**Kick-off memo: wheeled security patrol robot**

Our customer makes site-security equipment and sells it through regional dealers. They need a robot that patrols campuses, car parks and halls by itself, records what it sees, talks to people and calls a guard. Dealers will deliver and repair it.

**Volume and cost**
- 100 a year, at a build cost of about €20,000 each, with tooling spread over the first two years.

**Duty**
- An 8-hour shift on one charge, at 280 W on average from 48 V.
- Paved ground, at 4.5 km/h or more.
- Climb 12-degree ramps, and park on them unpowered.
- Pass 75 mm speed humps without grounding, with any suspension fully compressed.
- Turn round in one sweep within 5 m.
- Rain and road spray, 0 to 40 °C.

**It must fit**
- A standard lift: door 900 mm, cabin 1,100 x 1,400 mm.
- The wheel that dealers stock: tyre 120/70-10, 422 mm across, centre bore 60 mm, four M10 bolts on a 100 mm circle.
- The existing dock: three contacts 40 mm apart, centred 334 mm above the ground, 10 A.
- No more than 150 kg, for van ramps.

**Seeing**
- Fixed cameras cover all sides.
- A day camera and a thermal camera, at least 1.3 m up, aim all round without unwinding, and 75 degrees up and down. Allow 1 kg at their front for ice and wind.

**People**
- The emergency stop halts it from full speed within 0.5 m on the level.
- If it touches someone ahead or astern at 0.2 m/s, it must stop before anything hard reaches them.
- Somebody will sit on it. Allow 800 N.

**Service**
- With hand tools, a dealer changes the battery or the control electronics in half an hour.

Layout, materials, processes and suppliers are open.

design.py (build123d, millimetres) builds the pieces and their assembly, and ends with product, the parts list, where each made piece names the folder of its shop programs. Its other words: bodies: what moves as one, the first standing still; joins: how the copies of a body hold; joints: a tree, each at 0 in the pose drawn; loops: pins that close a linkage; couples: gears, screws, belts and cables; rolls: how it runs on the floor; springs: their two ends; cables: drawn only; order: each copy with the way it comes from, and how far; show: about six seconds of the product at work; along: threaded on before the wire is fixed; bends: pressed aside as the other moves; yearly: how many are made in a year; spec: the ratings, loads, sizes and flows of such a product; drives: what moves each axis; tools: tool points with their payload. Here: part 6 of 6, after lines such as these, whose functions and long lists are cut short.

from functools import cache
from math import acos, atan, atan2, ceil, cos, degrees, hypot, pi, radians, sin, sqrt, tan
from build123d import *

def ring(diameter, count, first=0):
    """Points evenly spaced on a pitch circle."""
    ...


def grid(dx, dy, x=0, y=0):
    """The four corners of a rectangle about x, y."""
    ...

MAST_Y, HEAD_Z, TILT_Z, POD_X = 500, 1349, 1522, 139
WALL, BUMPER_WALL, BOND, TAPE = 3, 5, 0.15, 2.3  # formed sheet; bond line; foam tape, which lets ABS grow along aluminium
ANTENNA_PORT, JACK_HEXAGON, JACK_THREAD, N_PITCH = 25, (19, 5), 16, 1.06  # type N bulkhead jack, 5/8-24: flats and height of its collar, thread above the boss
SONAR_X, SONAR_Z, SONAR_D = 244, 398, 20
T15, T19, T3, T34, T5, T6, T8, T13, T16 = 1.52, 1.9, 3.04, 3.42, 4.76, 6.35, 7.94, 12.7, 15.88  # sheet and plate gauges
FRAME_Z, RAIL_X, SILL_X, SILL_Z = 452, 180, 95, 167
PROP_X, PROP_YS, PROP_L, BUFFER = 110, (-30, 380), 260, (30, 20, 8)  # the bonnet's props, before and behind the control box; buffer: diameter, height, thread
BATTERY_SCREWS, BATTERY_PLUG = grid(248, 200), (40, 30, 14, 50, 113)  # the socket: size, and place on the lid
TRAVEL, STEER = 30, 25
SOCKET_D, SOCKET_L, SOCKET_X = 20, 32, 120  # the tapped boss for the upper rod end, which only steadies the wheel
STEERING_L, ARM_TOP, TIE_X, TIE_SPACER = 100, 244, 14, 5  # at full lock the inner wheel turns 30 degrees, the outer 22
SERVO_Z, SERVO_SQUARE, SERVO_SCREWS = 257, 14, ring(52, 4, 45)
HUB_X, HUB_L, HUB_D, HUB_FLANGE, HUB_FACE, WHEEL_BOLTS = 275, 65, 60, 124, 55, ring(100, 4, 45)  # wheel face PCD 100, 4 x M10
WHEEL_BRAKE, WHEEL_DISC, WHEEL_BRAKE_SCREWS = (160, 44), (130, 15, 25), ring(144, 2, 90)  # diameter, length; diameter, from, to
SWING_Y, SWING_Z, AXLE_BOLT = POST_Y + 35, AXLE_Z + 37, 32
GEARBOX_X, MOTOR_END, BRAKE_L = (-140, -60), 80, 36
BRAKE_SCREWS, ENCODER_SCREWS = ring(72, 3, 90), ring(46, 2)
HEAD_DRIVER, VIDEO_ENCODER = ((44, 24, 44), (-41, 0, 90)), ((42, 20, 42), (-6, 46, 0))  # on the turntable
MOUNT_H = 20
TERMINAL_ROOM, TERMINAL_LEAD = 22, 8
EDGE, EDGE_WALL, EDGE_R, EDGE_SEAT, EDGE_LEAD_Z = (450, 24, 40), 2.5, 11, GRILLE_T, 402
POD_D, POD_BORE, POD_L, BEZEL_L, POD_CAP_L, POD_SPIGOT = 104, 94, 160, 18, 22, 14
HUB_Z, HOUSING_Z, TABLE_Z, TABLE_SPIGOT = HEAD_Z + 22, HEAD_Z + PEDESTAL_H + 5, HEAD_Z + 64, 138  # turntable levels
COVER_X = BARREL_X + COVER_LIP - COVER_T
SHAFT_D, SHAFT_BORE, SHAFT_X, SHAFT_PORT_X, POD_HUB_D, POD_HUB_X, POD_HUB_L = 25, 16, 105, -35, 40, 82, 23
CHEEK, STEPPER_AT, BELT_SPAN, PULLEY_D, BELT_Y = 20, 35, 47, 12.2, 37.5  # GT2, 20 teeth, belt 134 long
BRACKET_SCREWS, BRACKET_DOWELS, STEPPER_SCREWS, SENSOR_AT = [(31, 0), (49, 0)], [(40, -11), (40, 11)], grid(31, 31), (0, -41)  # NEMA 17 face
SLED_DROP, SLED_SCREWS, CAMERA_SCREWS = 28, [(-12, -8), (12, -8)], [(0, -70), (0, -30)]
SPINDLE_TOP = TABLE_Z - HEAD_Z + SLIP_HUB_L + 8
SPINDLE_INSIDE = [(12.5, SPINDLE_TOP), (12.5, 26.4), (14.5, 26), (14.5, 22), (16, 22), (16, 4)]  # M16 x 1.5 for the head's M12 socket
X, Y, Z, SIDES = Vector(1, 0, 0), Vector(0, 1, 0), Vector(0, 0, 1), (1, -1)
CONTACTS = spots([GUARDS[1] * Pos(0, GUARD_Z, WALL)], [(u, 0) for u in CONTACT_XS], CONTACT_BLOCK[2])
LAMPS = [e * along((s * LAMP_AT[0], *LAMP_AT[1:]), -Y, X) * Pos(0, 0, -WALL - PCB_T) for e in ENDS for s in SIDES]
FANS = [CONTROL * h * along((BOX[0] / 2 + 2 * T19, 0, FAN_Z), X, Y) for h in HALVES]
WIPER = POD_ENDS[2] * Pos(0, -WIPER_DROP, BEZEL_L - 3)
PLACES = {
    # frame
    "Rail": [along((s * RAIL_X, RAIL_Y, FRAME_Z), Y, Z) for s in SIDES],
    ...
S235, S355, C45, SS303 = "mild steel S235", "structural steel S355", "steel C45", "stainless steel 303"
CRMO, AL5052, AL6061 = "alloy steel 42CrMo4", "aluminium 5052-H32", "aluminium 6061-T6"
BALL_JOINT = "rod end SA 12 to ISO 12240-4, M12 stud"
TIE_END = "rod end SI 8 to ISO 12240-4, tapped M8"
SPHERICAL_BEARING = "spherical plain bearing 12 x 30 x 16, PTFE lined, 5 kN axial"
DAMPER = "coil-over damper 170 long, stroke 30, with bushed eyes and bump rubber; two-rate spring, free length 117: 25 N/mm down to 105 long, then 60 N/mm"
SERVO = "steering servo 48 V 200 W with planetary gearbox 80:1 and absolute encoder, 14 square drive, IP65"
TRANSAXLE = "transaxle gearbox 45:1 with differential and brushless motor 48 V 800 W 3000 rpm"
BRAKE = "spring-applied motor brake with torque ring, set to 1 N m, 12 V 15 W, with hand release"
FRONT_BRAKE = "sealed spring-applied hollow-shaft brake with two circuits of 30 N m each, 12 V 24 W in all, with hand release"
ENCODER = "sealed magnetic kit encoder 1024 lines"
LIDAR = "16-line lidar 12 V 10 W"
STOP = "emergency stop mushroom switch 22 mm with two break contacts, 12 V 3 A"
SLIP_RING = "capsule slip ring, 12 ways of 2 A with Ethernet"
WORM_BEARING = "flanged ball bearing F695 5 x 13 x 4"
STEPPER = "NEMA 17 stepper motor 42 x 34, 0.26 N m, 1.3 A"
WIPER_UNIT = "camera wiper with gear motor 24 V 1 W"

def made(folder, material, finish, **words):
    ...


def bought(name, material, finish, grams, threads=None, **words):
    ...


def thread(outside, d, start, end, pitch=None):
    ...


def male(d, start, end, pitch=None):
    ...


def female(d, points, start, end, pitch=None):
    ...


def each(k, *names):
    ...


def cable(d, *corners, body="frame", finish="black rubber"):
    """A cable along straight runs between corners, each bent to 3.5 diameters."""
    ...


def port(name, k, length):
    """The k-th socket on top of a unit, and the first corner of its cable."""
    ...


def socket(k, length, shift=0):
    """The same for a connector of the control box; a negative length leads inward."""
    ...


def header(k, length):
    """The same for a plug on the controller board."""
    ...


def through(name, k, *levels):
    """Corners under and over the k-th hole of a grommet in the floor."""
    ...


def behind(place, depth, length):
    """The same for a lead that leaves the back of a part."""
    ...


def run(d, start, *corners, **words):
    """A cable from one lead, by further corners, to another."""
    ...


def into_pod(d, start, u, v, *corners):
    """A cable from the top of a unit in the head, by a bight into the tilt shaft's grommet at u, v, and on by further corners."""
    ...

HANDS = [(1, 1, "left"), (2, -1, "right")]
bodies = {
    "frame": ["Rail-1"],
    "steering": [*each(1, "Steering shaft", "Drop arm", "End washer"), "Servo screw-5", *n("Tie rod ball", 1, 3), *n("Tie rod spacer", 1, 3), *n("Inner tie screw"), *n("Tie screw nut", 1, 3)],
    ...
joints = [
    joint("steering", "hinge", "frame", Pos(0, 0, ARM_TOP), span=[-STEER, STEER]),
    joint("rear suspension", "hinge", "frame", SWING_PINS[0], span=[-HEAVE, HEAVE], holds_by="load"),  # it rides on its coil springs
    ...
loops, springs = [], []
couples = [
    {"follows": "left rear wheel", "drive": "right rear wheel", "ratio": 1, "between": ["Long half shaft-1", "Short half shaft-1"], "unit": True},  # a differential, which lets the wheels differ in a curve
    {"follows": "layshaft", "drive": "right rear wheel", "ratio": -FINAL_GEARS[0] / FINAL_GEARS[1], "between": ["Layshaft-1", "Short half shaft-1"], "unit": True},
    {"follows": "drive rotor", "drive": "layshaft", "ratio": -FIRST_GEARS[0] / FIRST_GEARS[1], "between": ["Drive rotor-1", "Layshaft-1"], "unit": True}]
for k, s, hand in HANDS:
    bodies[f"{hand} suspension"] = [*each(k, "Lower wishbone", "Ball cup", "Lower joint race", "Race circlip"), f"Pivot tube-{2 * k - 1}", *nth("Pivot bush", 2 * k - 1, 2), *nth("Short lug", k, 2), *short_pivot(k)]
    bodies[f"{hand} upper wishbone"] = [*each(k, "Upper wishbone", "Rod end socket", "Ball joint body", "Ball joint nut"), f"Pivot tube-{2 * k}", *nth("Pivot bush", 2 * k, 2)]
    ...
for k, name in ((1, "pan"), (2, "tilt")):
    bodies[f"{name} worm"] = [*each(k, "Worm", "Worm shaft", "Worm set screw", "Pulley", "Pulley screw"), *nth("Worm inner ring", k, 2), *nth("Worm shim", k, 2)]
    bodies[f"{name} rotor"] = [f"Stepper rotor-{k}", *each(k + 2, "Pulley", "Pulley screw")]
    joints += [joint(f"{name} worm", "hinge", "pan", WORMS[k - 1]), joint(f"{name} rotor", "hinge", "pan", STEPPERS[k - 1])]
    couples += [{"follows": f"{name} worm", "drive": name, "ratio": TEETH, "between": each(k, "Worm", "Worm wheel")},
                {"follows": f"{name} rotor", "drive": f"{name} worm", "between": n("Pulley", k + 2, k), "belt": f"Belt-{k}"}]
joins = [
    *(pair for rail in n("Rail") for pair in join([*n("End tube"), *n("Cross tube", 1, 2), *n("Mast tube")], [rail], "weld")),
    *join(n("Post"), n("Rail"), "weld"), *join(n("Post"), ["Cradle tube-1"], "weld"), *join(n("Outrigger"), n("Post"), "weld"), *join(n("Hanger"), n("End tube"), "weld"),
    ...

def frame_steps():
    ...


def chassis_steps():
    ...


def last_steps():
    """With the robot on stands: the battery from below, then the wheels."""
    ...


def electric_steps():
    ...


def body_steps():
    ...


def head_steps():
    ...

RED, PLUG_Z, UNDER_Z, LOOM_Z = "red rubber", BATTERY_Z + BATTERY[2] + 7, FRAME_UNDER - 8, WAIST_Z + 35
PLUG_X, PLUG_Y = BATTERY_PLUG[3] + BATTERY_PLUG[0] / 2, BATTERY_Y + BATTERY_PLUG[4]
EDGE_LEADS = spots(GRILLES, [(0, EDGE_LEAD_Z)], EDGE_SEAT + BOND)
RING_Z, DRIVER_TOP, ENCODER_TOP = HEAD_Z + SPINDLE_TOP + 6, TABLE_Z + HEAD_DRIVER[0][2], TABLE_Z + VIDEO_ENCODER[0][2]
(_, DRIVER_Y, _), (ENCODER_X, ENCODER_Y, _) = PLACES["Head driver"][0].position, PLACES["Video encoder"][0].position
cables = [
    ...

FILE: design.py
    run(3, behind(LAMPS[1], 0, 25), (-120, -60, 530), port("Front junction", 1, 40)),
    run(3, behind(LAMPS[2], 0, 25), port("Rear junction", 1, 45)),
    run(3, behind(LAMPS[3], 0, 30), port("Rear junction", 8, 40)),
    *(run(3, behind(PLACES["Sonar"][k - 1], 22, 25), (s * 50, -100, SONAR_Z), (s * 50, -30, SONAR_Z), (s * 45, 0, UNDER_Z), *through("Front", k + 1, UNDER_Z, 520), port("Front junction", k + 1, 40 + 5 * k))
      for k, s, _ in HANDS),
    *(run(3, behind(PLACES["Sonar"][k + 1], 22, 25), (-s * 7, 860, UNDER_Z), *through("Rear", k, UNDER_Z, 535 + 5 * k), port("Rear junction", 5 + s, 40 + 5 * k)) for k, s, _ in HANDS),
    run(3, behind(EDGE_LEADS[0], 0, 50), (0, -37, EDGE_LEAD_Z), (0, -37, UNDER_Z), *through("Front", 6, UNDER_Z, 505), port("Front junction", 4, 45)),
    run(3, behind(EDGE_LEADS[1], 0, 50), *through("Rear", 3, EDGE_LEAD_Z, 505), port("Rear junction", 3, 45)),
    *(run(4, behind(strip * Pos(0, TERMINAL_LEAD), 16, 50), (x, 820, UNDER_Z), (x, 500, UNDER_Z), [(x, PLUG_Y + BATTERY_PLUG[1] / 2, PLUG_Z)]) for x, strip in zip((56, 50, 44), CONTACTS)),
    # inside the control box
    *(run(4, socket(k, -20), port("Computer", j, rise)) for k, j, rise in ((1, 2, 25), (2, 3, 20), (3, 1, 25), (9, 4, 25))),
    *(run(4, socket(k, -20, 4), header(j, 30)) for k, j in ((4, 1), (6, 5), (7, 6), (8, 7), (10, 8))),
    *(run(3, socket(k, -length, -4), port("Safety relay", j, rise)) for k, length, j, rise in ((4, 20, 1, 25), (5, 20, 3, 25), (7, 20, 4, 45), (8, 20, 2, 35))),
    run(4, header(2, 45), port("Safety relay", 6, 20)),
    run(4, header(3, 60), port("Safety relay", 5, 45)),
    run(3, header(4, 40), port("Computer", 5, 25)),
    run(3, behind(FANS[0], 0, 10), header(9, 30)),
    run(3, behind(FANS[1], 0, 10), (-70, 240, 580), header(10, 45)),
    # head: 24 V, 12 V and Ethernet from the socket up the spindle to the slip ring, and on from its rotor: 24 V to the driver, the others to the video encoder
    *(cable(3, (x, MAST_Y + y, HEAD_Z + SPINDLE_INSIDE[-1][1] + 15), (x, MAST_Y + y, HEAD_Z + SPINDLE_TOP - 20)) for x, y in ring(4, 3)),
    *(cable(2.5, (x, MAST_Y + y, RING_Z), (x, MAST_Y + y, RING_Z + 12), (*end, RING_Z + 12), (*end, top), body="pan")
      for (x, y), end, top in zip(ring(3.2, 3), ((1.6, DRIVER_Y), (ENCODER_X, MAST_Y + 6), (ENCODER_X, MAST_Y - 2)), (DRIVER_TOP, ENCODER_TOP, ENCODER_TOP))),
    cable(2, *((x, y, TABLE_Z + 22) for x, y in ((ENCODER_X, ENCODER_Y - VIDEO_ENCODER[0][0] / 2), (ENCODER_X, DRIVER_Y), (-HEAD_DRIVER[0][0] / 2, DRIVER_Y))), body="pan"),
    *(cable(3, (x, DRIVER_Y, DRIVER_TOP), (x, DRIVER_Y, z), (x, MAST_Y + y, z), body="pan") for x, y, z in ((8, STEPPER_AT - 21.15, DRIVER_TOP + 24), (16, CHEEK - 34, TILT_Z + STEPPER_AT))),
    cable(2, (28, MAST_Y - 6, TABLE_Z + 7), (28, MAST_Y - 16, TABLE_Z + 7), (33, DRIVER_Y, TABLE_Z + 22), (HEAD_DRIVER[0][0] / 2, DRIVER_Y, TABLE_Z + 22), body="pan"),
    cable(2, (COVER_X - 7, MAST_Y - 28, TILT_Z - 6), (COVER_X - 7, MAST_Y - 28, TILT_Z - 26), (36, DRIVER_Y, TABLE_Z + 30), (HEAD_DRIVER[0][0] / 2, DRIVER_Y, TABLE_Z + 30), body="pan"),
    # a camera's lead is plugged in with the camera drawn half out; its slack is left out
    *(into_pod(3, (ENCODER_X + 4 * s, ENCODER_Y - 14, ENCODER_TOP), 2 * s, 1, (s * (SHAFT_X + 6), MAST_Y + 1, TILT_Z), (s * (SHAFT_X + 6), MAST_Y + 37, TILT_Z)) for s in SIDES),
    into_pod(1.8, (-14, DRIVER_Y - 3, DRIVER_TOP), 0, -3, (-SHAFT_X - 5, MAST_Y - 3, TILT_Z), (-SHAFT_X - 5, MAST_Y - 45, TILT_Z - 33), *reversed(behind(WIPER, 34, 16)))]

product = {
    "name": "Wheeled security patrol robot",
    "yearly": 100,
    # Machine screws without a locknut are set in thread locker, which also seals them; the hub bearings are sealed (2RS).
    "pieces": {
        "Rail": made("rail", S235, "black paint"),
        "End tube": made("end_tube", S235, "black paint"),
        "Cross tube": made("cross_tube", S235, "black paint"),
        "Mast tube": made("mast_tube", S235, "black paint"),
        "Post": made("post", S235, "black paint"),
        "Cradle tube": made("cradle_tube", S235, "black paint"),
        "Outrigger": made("outrigger", S235, "black paint"),
        "Outrigger pad": bought("push-in rubber end buffer for 30 x 2 square tube", "rubber EPDM", "black rubber", 18),
        "Sill": made("sill", S235, "black paint"),
        "Sill tab": made("sill_tab", S355, "black paint"),
        "Sill bolt": {"bought": "ISO4762 M8x20", "finish": "zinc steel"},
        "Cradle bolt": {"bought": "ISO4762 M8x50", "finish": "zinc steel"},
        "Cradle nut": {"bought": "ISO7040 M8", "finish": "zinc steel"},
        "Crush sleeve": made("crush_sleeve", S235, "black paint"),
        "Small sleeve": made("small_sleeve", S235, "black paint"),
        "Hanger": made("hanger", S235, "black paint"),
        "Bulkhead": made("bulkhead", S235, "black paint"),
        "Servo plate": made("servo_plate", S235, "black paint"),
        "Battery tray": made("battery_tray", S235, "black paint"),
        "Lug": made("lug", S235, "black paint"),
        "Short lug": made("short_lug", S235, "black paint"),
        "Lower wishbone": made("lower_wishbone", S355, "black paint"),
        "Upper wishbone": made("upper_wishbone", S355, "black paint"),
        "Pivot tube": made("pivot_tube", S235, "black paint"),
        "Rod end socket": made("rod_end_socket", S235, "black paint", threads=female(12, [(0, 0)], SOCKET_L, 0)),
        "Trailing arm": made("trailing_arm", S235, "black paint"),
        "Pivot block": made("pivot_block", S235, "black paint"),
        "Pivot bush": bought("flanged composite bush 12 x 14 x 9, flange 20", "bronze", "bronze", 4),
        "Long sleeve": made("long_sleeve", CRMO, "nickel"),
        "Short sleeve": made("short_sleeve", SS303, "stainless steel"),
        "Pivot shim": bought("shim washer 8.4 x 20, picked from 0.2 to 2 to fill the fork", "stainless steel", "stainless steel", 2),
        "Long pin": {"bought": "ISO4762 M8x110", "finish": "zinc steel"},
        "Short pin": {"bought": "ISO4762 M8x50", "finish": "zinc steel"},
        "Pin nut": {"bought": "ISO7040 M8", "finish": "zinc steel"},
        "Ball joint body": bought(BALL_JOINT, "zinc steel", "zinc steel", 59, [thread(True, 12, (-54, 0, 0), (-21, 0, 0))]),
        "Ball joint ball": bought(BALL_JOINT, "bearing steel", "chrome", 26),
        "Ball joint nut": {"bought": "ISO4035 M12", "finish": "zinc steel"},
        "Ball cup": made("ball_cup", S355, "black paint"),
        "Lower joint race": bought(SPHERICAL_BEARING, "bearing steel", "steel", 32),
        "Lower joint ball": bought(SPHERICAL_BEARING, "bearing steel", "chrome", 26),
        "Race circlip": bought("bore circlip DIN 472 30 x 1.2, groove 31.4 x 1.3", "spring steel", "blackened steel", 2, flexible=True),
        "Safety washer": bought("conical rod end safety washer 12 x 28 x 7, cone 45 degrees", "steel", "zinc steel", 17),
        "Damper tube": bought(DAMPER, "steel", "black paint", 330),
        "Damper rod": bought(DAMPER, "steel", "chrome", 190),
        "Road spring": bought(DAMPER, "spring steel", "red paint", 220),
        "Bump rubber": bought(DAMPER, "rubber NR", "black rubber", 8),
        "Damper spacer": made("damper_spacer", S235, "zinc steel"),
        "Kingpin": made("kingpin", S355, "zinc steel"),
        "Stub axle": made("stub_axle", S355, "zinc steel"),
        "Steering arm": made("steering_arm", S235, "zinc steel"),
        "Kingpin nut": {"bought": "ISO7040 M12", "finish": "zinc steel"},
        "Steering servo": bought(SERVO, "aluminium", "black paint", 2400, female(5, SERVO_SCREWS, 0, 10)),
        "Steering shaft": bought(SERVO, "steel", "ground steel", 125, female(5, [(0, 0)], ARM_TOP - SERVO_Z - 15.5, ARM_TOP - SERVO_Z - 2)),
        "Servo screw": {"bought": "ISO4762 M5x12", "finish": "zinc steel"},
        "Drop arm": made("drop_arm", S235, "zinc steel"),
        "End washer": bought("shaft end washer 5.3 x 24 x 2", "steel", "zinc steel", 7),
        "Tie rod end": bought(TIE_END, "zinc steel", "zinc steel", 33, [thread(False, 8, (-36, 0, 0), (-20, 0, 0))]),
        "Tie rod ball": bought(TIE_END, "bearing steel", "chrome", 10),
        "Tie rod": {"bought": "ROD M8x149", "finish": "zinc steel"},
        "Tie rod nut": {"bought": "ISO4035 M8", "finish": "zinc steel"},
        "Tie rod spacer": bought("rod end spacer 8.2 x 11 x 5", "steel", "zinc steel", 2),
        "Inner tie screw": {"bought": "ISO4762 M8x45", "finish": "zinc steel"},
        "Outer tie screw": {"bought": "ISO4762 M8x40", "finish": "zinc steel"},
        "Tie screw nut": {"bought": "ISO7040 M8", "finish": "zinc steel"},
        "Front hub": made("front_hub", C45, "zinc steel"),
        "Rear hub": made("rear_hub", C45, "zinc steel"),
        "Hub outer ring": {"bought": "BEARING 6204"},
        "Hub inner ring": {"bought": "BEARING 6204"},
        "Hub spacer": made("hub_spacer", S235, "zinc steel"),
        "Brake carrier": made("brake_carrier", S235, "zinc steel"),
        "Wheel brake": bought(FRONT_BRAKE, "steel", "zinc steel", 4300, female(8, WHEEL_BRAKE_SCREWS, 0, 16)),
        "Wheel brake disc": bought(FRONT_BRAKE, "steel", "dark grey paint", 400),
        "Wheel brake screw": {"bought": "ISO4762 M8x25", "finish": "zinc steel"},
        "Axle washer": {"bought": "ISO7089 M16", "finish": "zinc steel"},
        "Axle nut": {"bought": "ISO7040 M16", "finish": "zinc steel"},
        "Hub key": bought("feather key 6 x 6 x 32 to DIN 6885", "steel C45", "steel", 9),
        "Rim": bought("cast alloy rim 10 x 3.5, 4 x 100, with air stem", "aluminium", "dark grey paint", 1700),
        "Tyre": bought("tubeless tyre 120/70-10, road tread", "rubber", "black rubber", 2400),
        "Wheel bolt": {"bought": "ISO4017 M10x25", "finish": "zinc steel"},
        "Transaxle case": bought(TRANSAXLE, "aluminium", "aluminium", 4300, [thread(False, 8, (22, y, z), (8, y, z)) for y, z in grid(2 * AXLE_BOLT, 2 * RAIL_X)]),
        "Long half shaft": bought(TRANSAXLE, "alloy steel", "steel", 1100, male(16, HUB_X + HUB_L, HUB_X + HUB_L + 26)),
        "Short half shaft": bought(TRANSAXLE, "alloy steel", "steel", 2200, male(16, HUB_X + HUB_L, HUB_X + HUB_L + 26)),
        "Layshaft": bought(TRANSAXLE, "alloy steel", "steel", 700),
        "Axle outer ring": bought(TRANSAXLE, "bearing steel", "steel", 70),
        "Axle inner ring": bought(TRANSAXLE, "bearing steel", "steel", 36),
        "Axle seal": bought(TRANSAXLE, "rubber NBR", "black rubber", 10),
        "Drive stator": bought(TRANSAXLE, "aluminium", "black paint", 3200, female(4, BRAKE_SCREWS, MOTOR_END, MOTOR_END - 12)),
        "Drive rotor": bought(TRANSAXLE, "steel", "steel", 1500),
        "Brake body": bought(BRAKE, "steel", "zinc steel", 850, female(3, ENCODER_SCREWS, BRAKE_L, BRAKE_L - 6)),
        "Brake disc": bought(BRAKE, "steel", "dark grey paint", 60),
        "Brake screw": {"bought": "ISO4762 M4x45", "finish": "zinc steel"},
        "Encoder body": bought(ENCODER, "PC", "black plastic", 30),
        "Encoder disc": bought(ENCODER, "aluminium", "aluminium", 5),
        "Encoder screw": {"bought": "ISO4762 M3x6", "finish": "zinc steel"},
        "Axle bolt": {"bought": "ISO4762 M8x45", "finish": "zinc steel"},
        "Battery": bought("LiFePO4 battery pack 48 V 50 Ah, sealed to IP67, with BMS protection, thermistor and a charge port fused at 15 A", "steel", "blue paint", 28000),
        "Battery screw": {"bought": "ISO4762 M6x12", "finish": "zinc steel"},
        "Large clinch nut": {"bought": "CLINCH M6", "finish": "zinc steel"},
        "Floor": made("floor", AL5052, "aluminium"),
        "Floor bolt": {"bought": "ISO4762 M6x45", "finish": "zinc steel"},
        "Floor nut": {"bought": "ISO7040 M6", "finish": "zinc steel"},
        "Floor clinch nut": {"bought": "CLINCH M4", "finish": "zinc steel"},
        "Medium clinch nut": {"bought": "CLINCH M5", "finish": "zinc steel"},
        "Front grommet": bought("split grommet for a 40 hole, gripping cables of 7, 4, 4, 3, 3 and 3", "rubber EPDM", "black rubber", 11),
        "Power grommet": bought("split grommet for a 40 hole, gripping cables of 7 and 7", "rubber EPDM", "black rubber", 11),
        "Axle grommet": bought("split grommet for a 40 hole, gripping cables of 6, 6, 6, 4 and 4", "rubber EPDM", "black rubber", 11),
        "Rear grommet": bought("split grommet for a 40 hole, gripping three cables of 3", "rubber EPDM", "black rubber", 11),
        "Cable clamp": bought("screwed cable clamp for 7 mm", "PA6", "black plastic", 2),
        "Lead clamp": bought("screwed cable clamp for 4 mm", "PA6", "black plastic", 2),
        "Lead clamp screw": {"bought": "ISO4762 M4x8", "finish": "zinc steel"},
        "Column grommet": bought("split grommet for a 28 hole, gripping one cable of 6 and four of 4", "rubber EPDM", "black rubber", 3),
        "Cup grommet": bought("split grommet for a 20 hole, gripping cables of 4 and 3", "rubber EPDM", "black rubber", 2),
        "Main fuse": bought("fuse holder with 60 A 58 V fuse, IP67", "PA6", "black plastic", 120),
        "Isolator": bought("battery isolator switch 100 A 48 V, IP67", "PA6", "red plastic", 260),
        "Contactor": bought("sealed DC contactor 100 A with precharge and mirror contact, coil 12 V 4 W with suppressor", "PA6", "grey plastic", 430),
        "Motor controller": bought("brushless motor controller 48 V 50 A, CAN, with steering servo drive 15 A, IP66", "aluminium", "aluminium", 1500),
        "Head converter": bought("DC-DC converter 48 V to 24 V 3 A with input and output fuses, IP67", "aluminium", "aluminium", 520),
        "Body converter": bought("DC-DC converter 48 V to 12 V 25 A with input and output fuses, IP67", "aluminium", "aluminium", 620),
        "Fuse box": bought("blade fuse box 12 V 30 A with nine outlets, IP67", "PA6", "black plastic", 330),
        "Video recorder": bought("video recorder 8 channels with SSD, 12 V 15 W, IP65", "aluminium", "black paint", 1100),
        "Amplifier": bought("audio amplifier and intercom with microphone input and echo canceller, 12 V 2 x 15 W, IP65", "aluminium", "black paint", 220),
        "Router": bought("5G and Wi-Fi router 12 V 8 W, IP65", "aluminium", "dark grey paint", 550),
        "Satellite receiver": bought("satellite receiver with inertial unit 12 V 3 W, IP65", "aluminium", "dark grey paint", 180),
        "Junction box": bought("passive distribution box with eight keyed sockets, 30 V 4 A each, IP67", "PBT", "black plastic", 110),
        "Computer": bought("navigation computer 12 V 45 W", "aluminium", "black paint", 1700),
        "Safety relay": bought("two-channel safety relay 12 V 8 A for stop button and contact edges, with cross-fault and feedback monitoring", "PA6", "yellow plastic", 190),
        "Ethernet switch": bought("Ethernet switch 12 V 8 W, IP67, M12: four ports with PoE and eight for data only", "aluminium", "dark grey paint", 750),
        "Speaker": bought("weatherproof oval loudspeaker 90 x 50 x 30, 4 ohm, 15 W", "steel", "black paint", 160),
        "Unit screw": {"bought": "ISO4762 M4x8", "finish": "zinc steel"},
        "Drawer runner": made("drawer_runner", "acetal (POM)", "black plastic"),
        "Runner screw": {"bought": "ISO4762 M4x16", "finish": "zinc steel"},
        "Box drawer": made("box_drawer", AL5052, "aluminium"),
        "Drawer stud": {"bought": "STUD M6x10", "finish": "zinc steel"},
        "Drawer screw": {"bought": "ISO4762 M6x12", "finish": "zinc steel"},
        "Rubber mount": bought("anti-vibration mount 20 x 20, tapped M6 at both ends", "steel", "black rubber", 18, female(6, [(0, 0)], 0, 7.5) + female(6, [(0, 0)], MOUNT_H, MOUNT_H - 7.5)),
        "Control box": made("control_box", AL5052, "grey paint"),
        "Box screw": {"bought": "ISO4762 M6x8", "finish": "zinc steel"},
        "Box lid": made("box_lid", AL5052, "grey paint"),
        "Lid gasket": made("lid_gasket", "foam", "black rubber"),
        "Lid screw": {"bought": "ISO7380 M4x8", "finish": "stainless steel"},
        "Panel socket": bought("keyed circular connector M20, IP67, panel socket with its plug", "brass", "nickel", 45, male(20, -12, 0, 1)),
        "Socket nut": bought("thin panel nut M20 x 1", "brass", "nickel", 5, female(20, [(0, 0)], 0, 3, 1)),
        "Fan": bought("filter fan 60 x 60 x 15, 12 V 1.5 W", "PBT", "black plastic", 45),
        "Fan screw": {"bought": "ISO4762 M4x20", "finish": "zinc steel"},
        "Controller board": made("controller_board", "FR4", "green plastic"),
        "Standoff": {"bought": "STANDOFF M3x8", "finish": "zinc steel"},
        "Clinch nut": {"bought": "CLINCH M4", "finish": "zinc steel"},
        "Board screw": {"bought": "ISO4762 M3x6", "finish": "zinc steel"},
        "Contact block": made("contact_block", "acetal (POM)", "black plastic"),
        "Charging strip": made("charging_strip", "copper", "nickel"),
        "Strip screw": {"bought": "ISO10642 M4x16", "finish": "stainless steel"},
        "Terminal screw": {"bought": "ISO10642 M5x12", "finish": "stainless steel"},
        "Ring lug": bought("right-angle crimp lug M5 for 4 mm2", "copper", "nickel", 3),
        "Terminal nut": {"bought": "ISO4032 M5", "finish": "stainless steel"},
        "Lidar foot": made("lidar_foot", AL5052, "white paint"),
        "Lidar cup": made("lidar_cup", AL6061, "white paint"),
        "Lidar seat": made("lidar_seat", AL5052, "white paint"),
        "Foot screw": {"bought": "ISO4762 M5x10", "finish": "zinc steel"},
        "Lidar dowel": {"bought": "ISO2338 4x12"},
        "Lidar base": bought(LIDAR, "aluminium", "black paint", 400, female(6, [(0, 0)], 0, 10)),
        "Lidar window": bought(LIDAR, "PC", "#0c0c10 plastic", 450),
        "Lidar screw": {"bought": "ISO4762 M6x16", "finish": "zinc steel"},
        "Fascia": made("fascia", "ABS", "white paint"),
        "Headlight lens left": made("lamp_lens_left", "PC", "clear"),
        "Headlight lens right": made("lamp_lens_right", "PC", "clear"),
        "Tail lens right": made("lamp_lens_left", "PC", "#b01820 plastic"),
        "Tail lens left": made("lamp_lens_right", "PC", "#b01820 plastic"),
        "Reflector left": made("reflector_left", "ABS", "#c8ced6 paint"),
        "Reflector right": made("reflector_right", "ABS", "#c8ced6 paint"),
        "Lamp board": made("lamp_board", "FR4", "white plastic"),
        "Lamp screw": {"bought": "TAPPING 2.9x9.5", "finish": "stainless steel"},
        "Lamp gasket": made("lamp_gasket", "rubber EPDM", "black rubber"),
        "Lamp cover": made("lamp_cover", "PA12", "black paint"),
        "Lamp grommet": bought("split grommet for a 12 hole, gripping a cable of 3", "rubber EPDM", "black rubber", 1.3),
        "Lamp cover screw": {"bought": "TAPPING 2.9x19", "finish": "stainless steel"},
        "Bumper": made("bumper", "ABS", "black plastic"),
        "Sonar": bought("ultrasonic sensor 12 V with its own address on RS-485, in a rubber sleeve", "rubber", "black rubber", 15),
        "Mask screw": {"bought": "ISO10642 M6x50", "finish": "zinc steel"},
        "Grille": made("grille", "ABS", "black plastic"),
        "Grille screw": {"bought": "ISO7380 M6x50", "finish": "blackened steel"},
        "Contact edge": bought("hollow safety contact edge 450 x 24 x 40 with end caps and 8k2 end resistor, overtravel 22, 12 V, IP67", "rubber EPDM", "black rubber", 220),
        "Mask nut": {"bought": "ISO7040 M6", "finish": "zinc steel"},
        "Guard": made("guard", "ABS", "black plastic"),
        "Rear guard": made("rear_guard", "ABS", "black plastic"),
        "Guard screw": {"bought": "ISO7380 M6x45", "finish": "blackened steel"},
        "Block screw": {"bought": "ISO10642 M6x70", "finish": "stainless steel"},
        "Guard nut": {"bought": "ISO7040 M6", "finish": "zinc steel"},
        "Side panel": made("side_panel", "ABS", "white paint"),
        "Panel rail": made("panel_rail", AL5052, "black paint"),
        "Panel tape": bought("structural acrylic foam tape 2.3 x 50, 320 long", "foam", "grey plastic", 28),
        "Panel screw": {"bought": "ISO7380 M5x10", "finish": "stainless steel"},
        "Door edging": made("door_edging", "ABS", "black plastic"),
        "Door": made("door", "ABS", "white paint"),
        "Door screw": {"bought": "TAPPING 4.2x13", "finish": "stainless steel"},
        "Bonnet prop": {"bought": "ROD M8x260", "finish": "zinc steel"},
        "Prop nut": {"bought": "ISO7040 M8", "finish": "zinc steel"},
        "Bonnet buffer": bought("rubber stop 30 x 20 with a bonded M8 nut", "rubber NR", "black rubber", 22, female(8, [(0, 0)], 0, BUFFER[2] + 1)),
        "Bonnet bow": made("bonnet_bow", AL6061, "aluminium"),
        "Bow tape": bought("structural acrylic foam tape 2.3 x 19, 440 long", "foam", "grey plastic", 15),
        "Upper shell": made("upper_shell", "ABS", "white paint"),
        "Shell brim": made("shell_brim", "ABS", "white paint"),
        "Waist seal": bought("self-adhesive EPDM foam strip 10 x 4, 3.4 m", "foam", "light grey plastic", 20),
        "Shell pillar": made("shell_pillar", AL6061, "aluminium"),
        "Pillar washer": bought("wide washer 6.4 x 18 x 1.6 to ISO 7093", "steel", "zinc steel", 2.8),
        "Pillar screw": {"bought": "ISO7380 M6x16", "finish": "stainless steel"},
        "Cup seal": bought("EPDM sealing strip 6 x 6, 0.5 m", "rubber EPDM", "black rubber", 22),
        "Shell screw": {"bought": "ISO7380 M6x12", "finish": "stainless steel"},
        "Wide washer": bought("wide washer 6.4 x 18 x 1.6 to ISO 7093", "steel", "zinc steel", 2.8),
        "Plinth": made("plinth", "ABS", "white paint"),
        "Nose housing": made("nose_housing", "ABS", "white paint"),
        "Nose trim": bought("EPDM edge trim 6 x 3, 0.5 m", "rubber EPDM", "black rubber", 18),
        "Lidar cap": made("lidar_cap", "PA12", "white paint", inside="black paint"),
        "Cap pad": made("cap_pad", "ABS", "white plastic"),
        "Lidar cap screw": {"bought": "TAPPING 2.9x13", "finish": "stainless steel"},
        "Strip left": made("strip_left", "acrylic", "#b01820 plastic"),
        "Strip right": made("strip_right", "acrylic", "#b01820 plastic"),
        "Red beacon lens": made("beacon_lens", "PC", "#c0141c plastic"),
        "Blue beacon lens": made("beacon_lens", "PC", "#161c2c plastic"),
        "Beacon base": made("beacon_base", "ABS", "white plastic"),
        "Beacon wedge": made("beacon_wedge", "ABS", "white plastic"),
        "Red beacon board": made("red_beacon_board", "FR4", "white plastic"),
        "Blue beacon board": made("blue_beacon_board", "FR4", "white plastic"),
        "Lens screw": {"bought": "TAPPING 2.9x9.5", "finish": "stainless steel"},
        "Button boss": made("button_boss", "PA12", "white paint"),
        "Antenna boss": made("antenna_boss", "PA12", "white paint"),
        "Right antenna boss": made("right_antenna_boss", "PA12", "white paint"),
        "Rear antenna boss": made("rear_antenna_boss", "PA12", "white paint"),
        "Stop body": bought(STOP, "PA6", "#b08a50 plastic", 14, male(22, -13, 0, 1.5)),
        "Stop head": bought(STOP, "PA6", "red plastic", 14),
        "Stop contacts": bought(STOP, "PA6", "grey plastic", 28),
        "Start button": bought("lit start push button 22 mm, flat 44 mm head, 12 V", "PC", "red plastic", 30, male(22, -20, 0, 1.5)),
        "Button nut": bought("thin panel nut M22 x 1.5", "PA6", "grey plastic", 2, female(22, [(0, 0)], 0, 4, 1.5)),
        "Antenna": bought("rod antenna 26 x 96 with a type N plug in its foot", "ABS", "black plastic", 70, female(16, [(0, 0)], 4, JACK_THREAD, N_PITCH)),
        "Antenna jack": bought("type N bulkhead jack with O-ring, crimped to its coaxial lead", "brass", "nickel", 35, male(16, -WALL, JACK_THREAD, N_PITCH)),
        "Antenna nut": bought("thin panel nut 5/8-24 for a type N jack", "brass", "nickel", 3, female(16, [(0, 0)], 0, 3, N_PITCH)),
        "Mast foot": made("mast_foot", AL5052, "aluminium"),
        "Mast column": made("mast_column", AL6061, "aluminium"),
        "Mast gusset": made("mast_gusset", AL5052, "aluminium"),
        "Shell flange": made("shell_flange", AL5052, "aluminium"),
        "Flange grommet": bought("split grommet for a 20 hole, gripping three cables of 3", "rubber EPDM", "black rubber", 4),
        "Mast flange": made("mast_flange", AL5052, "aluminium"),
        "Mast bolt": {"bought": "ISO4762 M8x55", "finish": "zinc steel"},
        "Mast nut": {"bought": "ISO7040 M8", "finish": "zinc steel"},
        "Mast cover": made("mast_cover", "ABS", "white paint"),
        "Mast rib": made("mast_rib", "ABS", "white plastic"),
        "Speaker frame": made("speaker_frame", "ABS", "black plastic"),
        "Speaker screw": {"bought": "TAPPING 2.9x9.5", "finish": "stainless steel"},
        "Microphone": bought("weatherproof panel microphone M16, electret capsule in rubber, with wind screen, 5 V", "PA6", "grey plastic", 14, male(16, -14, 0, 1)),
        "Microphone nut": bought("thin panel nut M16 x 1", "brass", "nickel", 3, female(16, [(0, 0)], 0, 3, 1)),
        "Blanking plug": bought("push-in blanking plug for a 16.5 hole", "rubber EPDM", "white plastic", 2),
        "Seam block": made("seam_block", "ABS", "white plastic"),
        "Seam screw": {"bought": "TAPPING 2.9x13", "finish": "white paint"},
        "Band tray": made("band_tray", "ABS", "white paint"),
        "Tray screw": {"bought": "ISO7380 M6x20", "finish": "stainless steel"},
        "Band camera": bought("wide-angle night camera 1080p, PoE 3 W", "aluminium", "black paint", 180),
        "Band camera screw": {"bought": "ISO4762 M4x8", "finish": "zinc steel"},
        "Band post": made("band_post", "ABS", "white paint"),
        "Band window": made("band_window", "PC", "#08080a plastic"),
        "Side window": made("side_window", "PC", "#08080a plastic"),
        "Band lid": made("band_lid", "ABS", "white paint"),
        "Post screw": {"bought": "TAPPING 4.2x19", "finish": "stainless steel"},
        "Lid seal": bought("white EPDM edge ring 194 x 210 x 5", "rubber EPDM", "white plastic", 25),
        "Pedestal": made("pedestal", AL6061, "white paint"),
        "Head bolt": {"bought": "ISO4762 M6x16", "finish": "stainless steel"},
        "Pan seal": bought("lip seal 120 x 140 x 10", "rubber NBR", "black rubber", 60),
        "Pan spindle": made("pan_spindle", SS303, "stainless steel"),
        "Spindle screw": {"bought": "ISO4762 M4x12", "finish": "zinc steel"},
        "Head socket": bought("M12 panel socket with M16 x 1.5 mounting thread, 12 pins of 1.5 A, 30 V, IP67", "brass", "nickel", 22, male(16, -15, 0, 1.5)),
        "Turntable": made("turntable", AL6061, "white paint"),
        "Table O-ring": {"bought": "ORING 134x2"},
        "Head outer ring": {"bought": "BEARING 6805"},
        "Head inner ring": {"bought": "BEARING 6805"},
        "Pan spacer": made("pan_spacer", SS303, "stainless steel"),
        "Slotted nut": bought("bearing lock nut KM5, M25 x 1.5", "steel", "blackened steel", 28, female(25, [(0, 0)], 0, 7, 1.5)),
        "Slip ring body": bought(SLIP_RING, "PC", "black plastic", 12),
        "Slip ring rotor": bought(SLIP_RING, "PC", "brass", 4),
        "Worm wheel": made("worm_wheel", "phosphor bronze", "bronze"),
        "Slip hub": made("slip_hub", C45, "steel"),
        "Pressure washer": made("pressure_washer", "stainless steel 304", "stainless steel"),
        "Slip spring": bought("disc spring 45 x 30.5 x 1.25, free height 2.25, 1280 N at 1.6", "spring steel", "blackened steel", 8),
        "Tab washer": bought("tab washer MB6 to DIN 5406", "steel", "steel", 7),
        "Slip nut": bought("bearing lock nut KM6, M30 x 1.5", "steel", "blackened steel", 40, female(30, [(0, 0)], 0, 7, 1.5)),
        "Wheel set screw": {"bought": "ISO4026 M4x8"},
        "Worm bracket": made("worm_bracket", S355, "zinc steel"),
        "Bracket screw": {"bought": "ISO4762 M4x10", "finish": "zinc steel"},
        "Bracket dowel": {"bought": "ISO2338 3x8"},
        "Worm outer ring": bought(WORM_BEARING, "bearing steel", "steel", 2),
        "Worm inner ring": bought(WORM_BEARING, "bearing steel", "steel", 0.8),
        "Worm": made("worm", C45, "steel"),
        "Worm shim": bought("shim washer 5 x 7.5, picked from 0.2 to 0.8 to take up the end play", "steel", "steel", 0.1),
        "Worm shaft": made("worm_shaft", SS303, "stainless steel"),
        "Worm set screw": {"bought": "ISO4026 M3x4"},
        "Stepper": bought(STEPPER, "steel", "black paint", 160, female(3, STEPPER_SCREWS, 0, -5)),
        "Stepper rotor": bought(STEPPER, "steel", "ground steel", 60),
        "Stepper washer": {"bought": "ISO7089 M3", "finish": "zinc steel"},
        "Stepper screw": {"bought": "ISO7380 M3x8", "finish": "stainless steel"},
        "Pulley": bought("toothed pulley 2GT with one set screw, 20 teeth, bore 5", "aluminium", "aluminium", 6, [thread(False, 3, (8, 0, -7.5), (2.5, 0, -7.5))]),
        "Pulley screw": {"bought": "ISO4026 M3x4"},
        "Belt": bought("endless toothed belt 134-2GT-6", "rubber CR", "black rubber", 1),
        "Home sensor": bought("inductive home sensor 24 V", "PBT", "orange plastic", 5),
        "Head driver": bought("two-axis stepper driver 24 V 1.5 A with wiper output, RS-485", "aluminium", "black paint", 70),
        "Video encoder": bought("two-channel video encoder 12 V 4 W with Ethernet, RS-485 master and two camera outlets", "aluminium", "black paint", 60),
        "Sensor screw": {"bought": "ISO4762 M4x8", "finish": "zinc steel"},
        "Head housing": made("head_housing", "aluminium A356", "white paint"),
        "Drum screw": {"bought": "ISO7380 M4x16", "finish": "stainless steel"},
        "Side cover": made("side_cover", AL6061, "white paint"),
        "Cover O-ring": {"bought": "ORING 124x2"},
        "Cover screw": {"bought": "ISO7380 M4x10", "finish": "stainless steel"},
        "Tilt seal": bought("rotary shaft seal 25 x 40 x 7, type A, nbr", "rubber NBR", "black rubber", 10),
        "Tilt shaft": made("tilt_shaft", SS303, "stainless steel"),
        "Shaft grommet": bought("push-in grommet for a 12 hole", "rubber EPDM", "black rubber", 0.3),
        "Circlip": bought("shaft circlip DIN 471 25 x 1.2, groove 23.9 x 1.3", "spring steel", "blackened steel", 2, flexible=True),
        "Stop collar": made("stop_collar", S235, "zinc steel"),
        "Collar set screw": {"bought": "ISO4026 M4x8"},
        "Wave washer": bought("wave washer 25.4 x 31 x 0.4, free height 3.2, 60 N at 2", "spring steel", "blackened steel", 1),
        "Tilt stop screw": {"bought": "ISO4762 M6x8", "finish": "zinc steel"},
        "Hub O-ring": {"bought": "ORING 22.5x1.5"},
        "Pod hub": made("pod_hub", AL6061, "white paint"),
        "Pod set screw": {"bought": "ISO4026 M6x8"},
        "Pod tube": made("pod_tube", AL6061, "white paint"),
        "Sun hood": made("sun_hood", AL5052, "white paint"),
        "Thermal bezel": made("thermal_bezel", AL6061, "white paint"),
        "Zoom bezel": made("zoom_bezel", AL6061, "white paint"),
        "Pod cap": made("pod_cap", AL6061, "white paint"),
        "Pod O-ring": {"bought": "ORING 90x2"},
        "Hood spacer": bought("aluminium round spacer M3 x 5, plain, outside 6", "aluminium", "aluminium", 0.3),
        "Hood screw": {"bought": "ISO7380 M3x16", "finish": "stainless steel"},
        "Pod screw": {"bought": "ISO7380 M3x10", "finish": "stainless steel"},
        "Camera sled": made("camera_sled", AL5052, "aluminium"),
        "Sled screw": {"bought": "ISO4762 M4x10", "finish": "zinc steel"},
        "Thermal camera": bought("thermal camera core 640 x 512, 12 V 4 W", "aluminium", "black paint", 380, female(4, CAMERA_SCREWS, T3, T3 + 7)),
        "Zoom camera": bought("30 x zoom block camera 1080p, 12 V 6 W", "aluminium", "black paint", 420, female(4, CAMERA_SCREWS, T3, T3 + 7)),
        "Camera screw": {"bought": "ISO4762 M4x8", "finish": "zinc steel"},
        "Thermal window": bought("coated germanium window 46 x 2", "glass", "#101012 plastic", 18),
        "Zoom window": bought("tinted optical window 90 x 84 x 3, drilled", "glass", "#060608 plastic", 48),
        "Wiper drive": bought(WIPER_UNIT, "steel", "steel", 18),
        "Wiper arm": bought(WIPER_UNIT, "stainless steel", "stainless steel", 6),
        "Wiper blade": bought(WIPER_UNIT, "rubber EPDM", "black rubber", 0.2),
    },

    "bodies": bodies,
    "joins": joins,
    "joints": joints,
    "loops": loops,
    "couples": couples,
    "springs": springs,
    "bends": [*(each(k, "Bump rubber", "Damper tube") for k in (1, 2, 3, 4)), *(each(1, "Wiper blade", wiped) for wiped in ("Zoom window", "Zoom bezel"))],
    "rolls": {"along": [0, -1, 0], "driven_by": "right rear wheel",
              "wheels": [[f"{hand} {end} wheel", f"Tyre-{k + j}"] for j, end in ((0, "front"), (2, "rear")) for k, _, hand in HANDS]},
    "drives": [
        # 2.55 N m x 45 x 0.9; 67 rpm is 5.3 km/h; 15 degrees of slope take 92 N m, and rolling 6 more.
        # Down more than 8 degrees the robot keeps to 0.5 m/s with the front brakes' first circuit set: that holds 284 N of 435, and the motor regulates the rest at a tyre friction of 0.3.
        # Parked on 15 degrees the tyres need a friction of 0.3 nose down and 0.4 nose up.
        # The motor drives both rear wheels through the differential
        {"joint": "right rear wheel", "by": ["Drive stator-1", "Drive rotor-1"], "rated": 103, "peak": 200, "speed": 400, "brake": True},
        {"joint": "steering", "by": ["Steering servo-1", "Steering shaft-1"], "rated": 40, "peak": 80, "speed": 45},
        # the worms lock themselves at a lead angle of 3.6 degrees
        {"joint": "pan", "by": ["Stepper-1", "Stepper rotor-1"], "rated": 3, "peak": 5, "speed": 60},
        {"joint": "tilt", "by": ["Stepper-2", "Stepper rotor-2"], "rated": 3, "peak": 5, "speed": 40},
        {"joint": "wiper", "by": ["Wiper drive-1", "Wiper arm-1"], "rated": 0.1, "peak": 0.2, "speed": 120}],
    # The head carries only its own cameras: the payload is an allowance for ice and wind
    "tools": [{"on": "Zoom bezel-1", "at": [-POD_X, MAST_Y - POD_L / 2 - BEZEL_L, TILT_Z], "payload_kg": 1}],
    "cables": cables,
    "order": [*frame_steps(), *chassis_steps(), *electric_steps(), *body_steps(), *head_steps(), *last_steps()],
    "show": [
        {"move": {"right rear wheel": 180, "pan": 60, "tilt": -15}, "light": True, "seconds": 1.5},
        {"move": {"steering": STEER, "pan": -70, "tilt": 35}, "seconds": 1.5},
        {"move": {"steering": -STEER, "pan": 0, "tilt": -60, "right rear wheel": 270}, "seconds": 1.5},
        {"move": {"steering": 0, "tilt": 0, "wiper": -110}, "seconds": 1},
        {"move": {"right rear wheel": 0, "wiper": 0}, "seconds": 1}],
    "spec": {"size": [800, 1280, 1600], "grams": 150000, "volts": 48, "watts": 280, "run_hours": 8, "mates": [["Front hub-1", "PCD 100"]]},
}
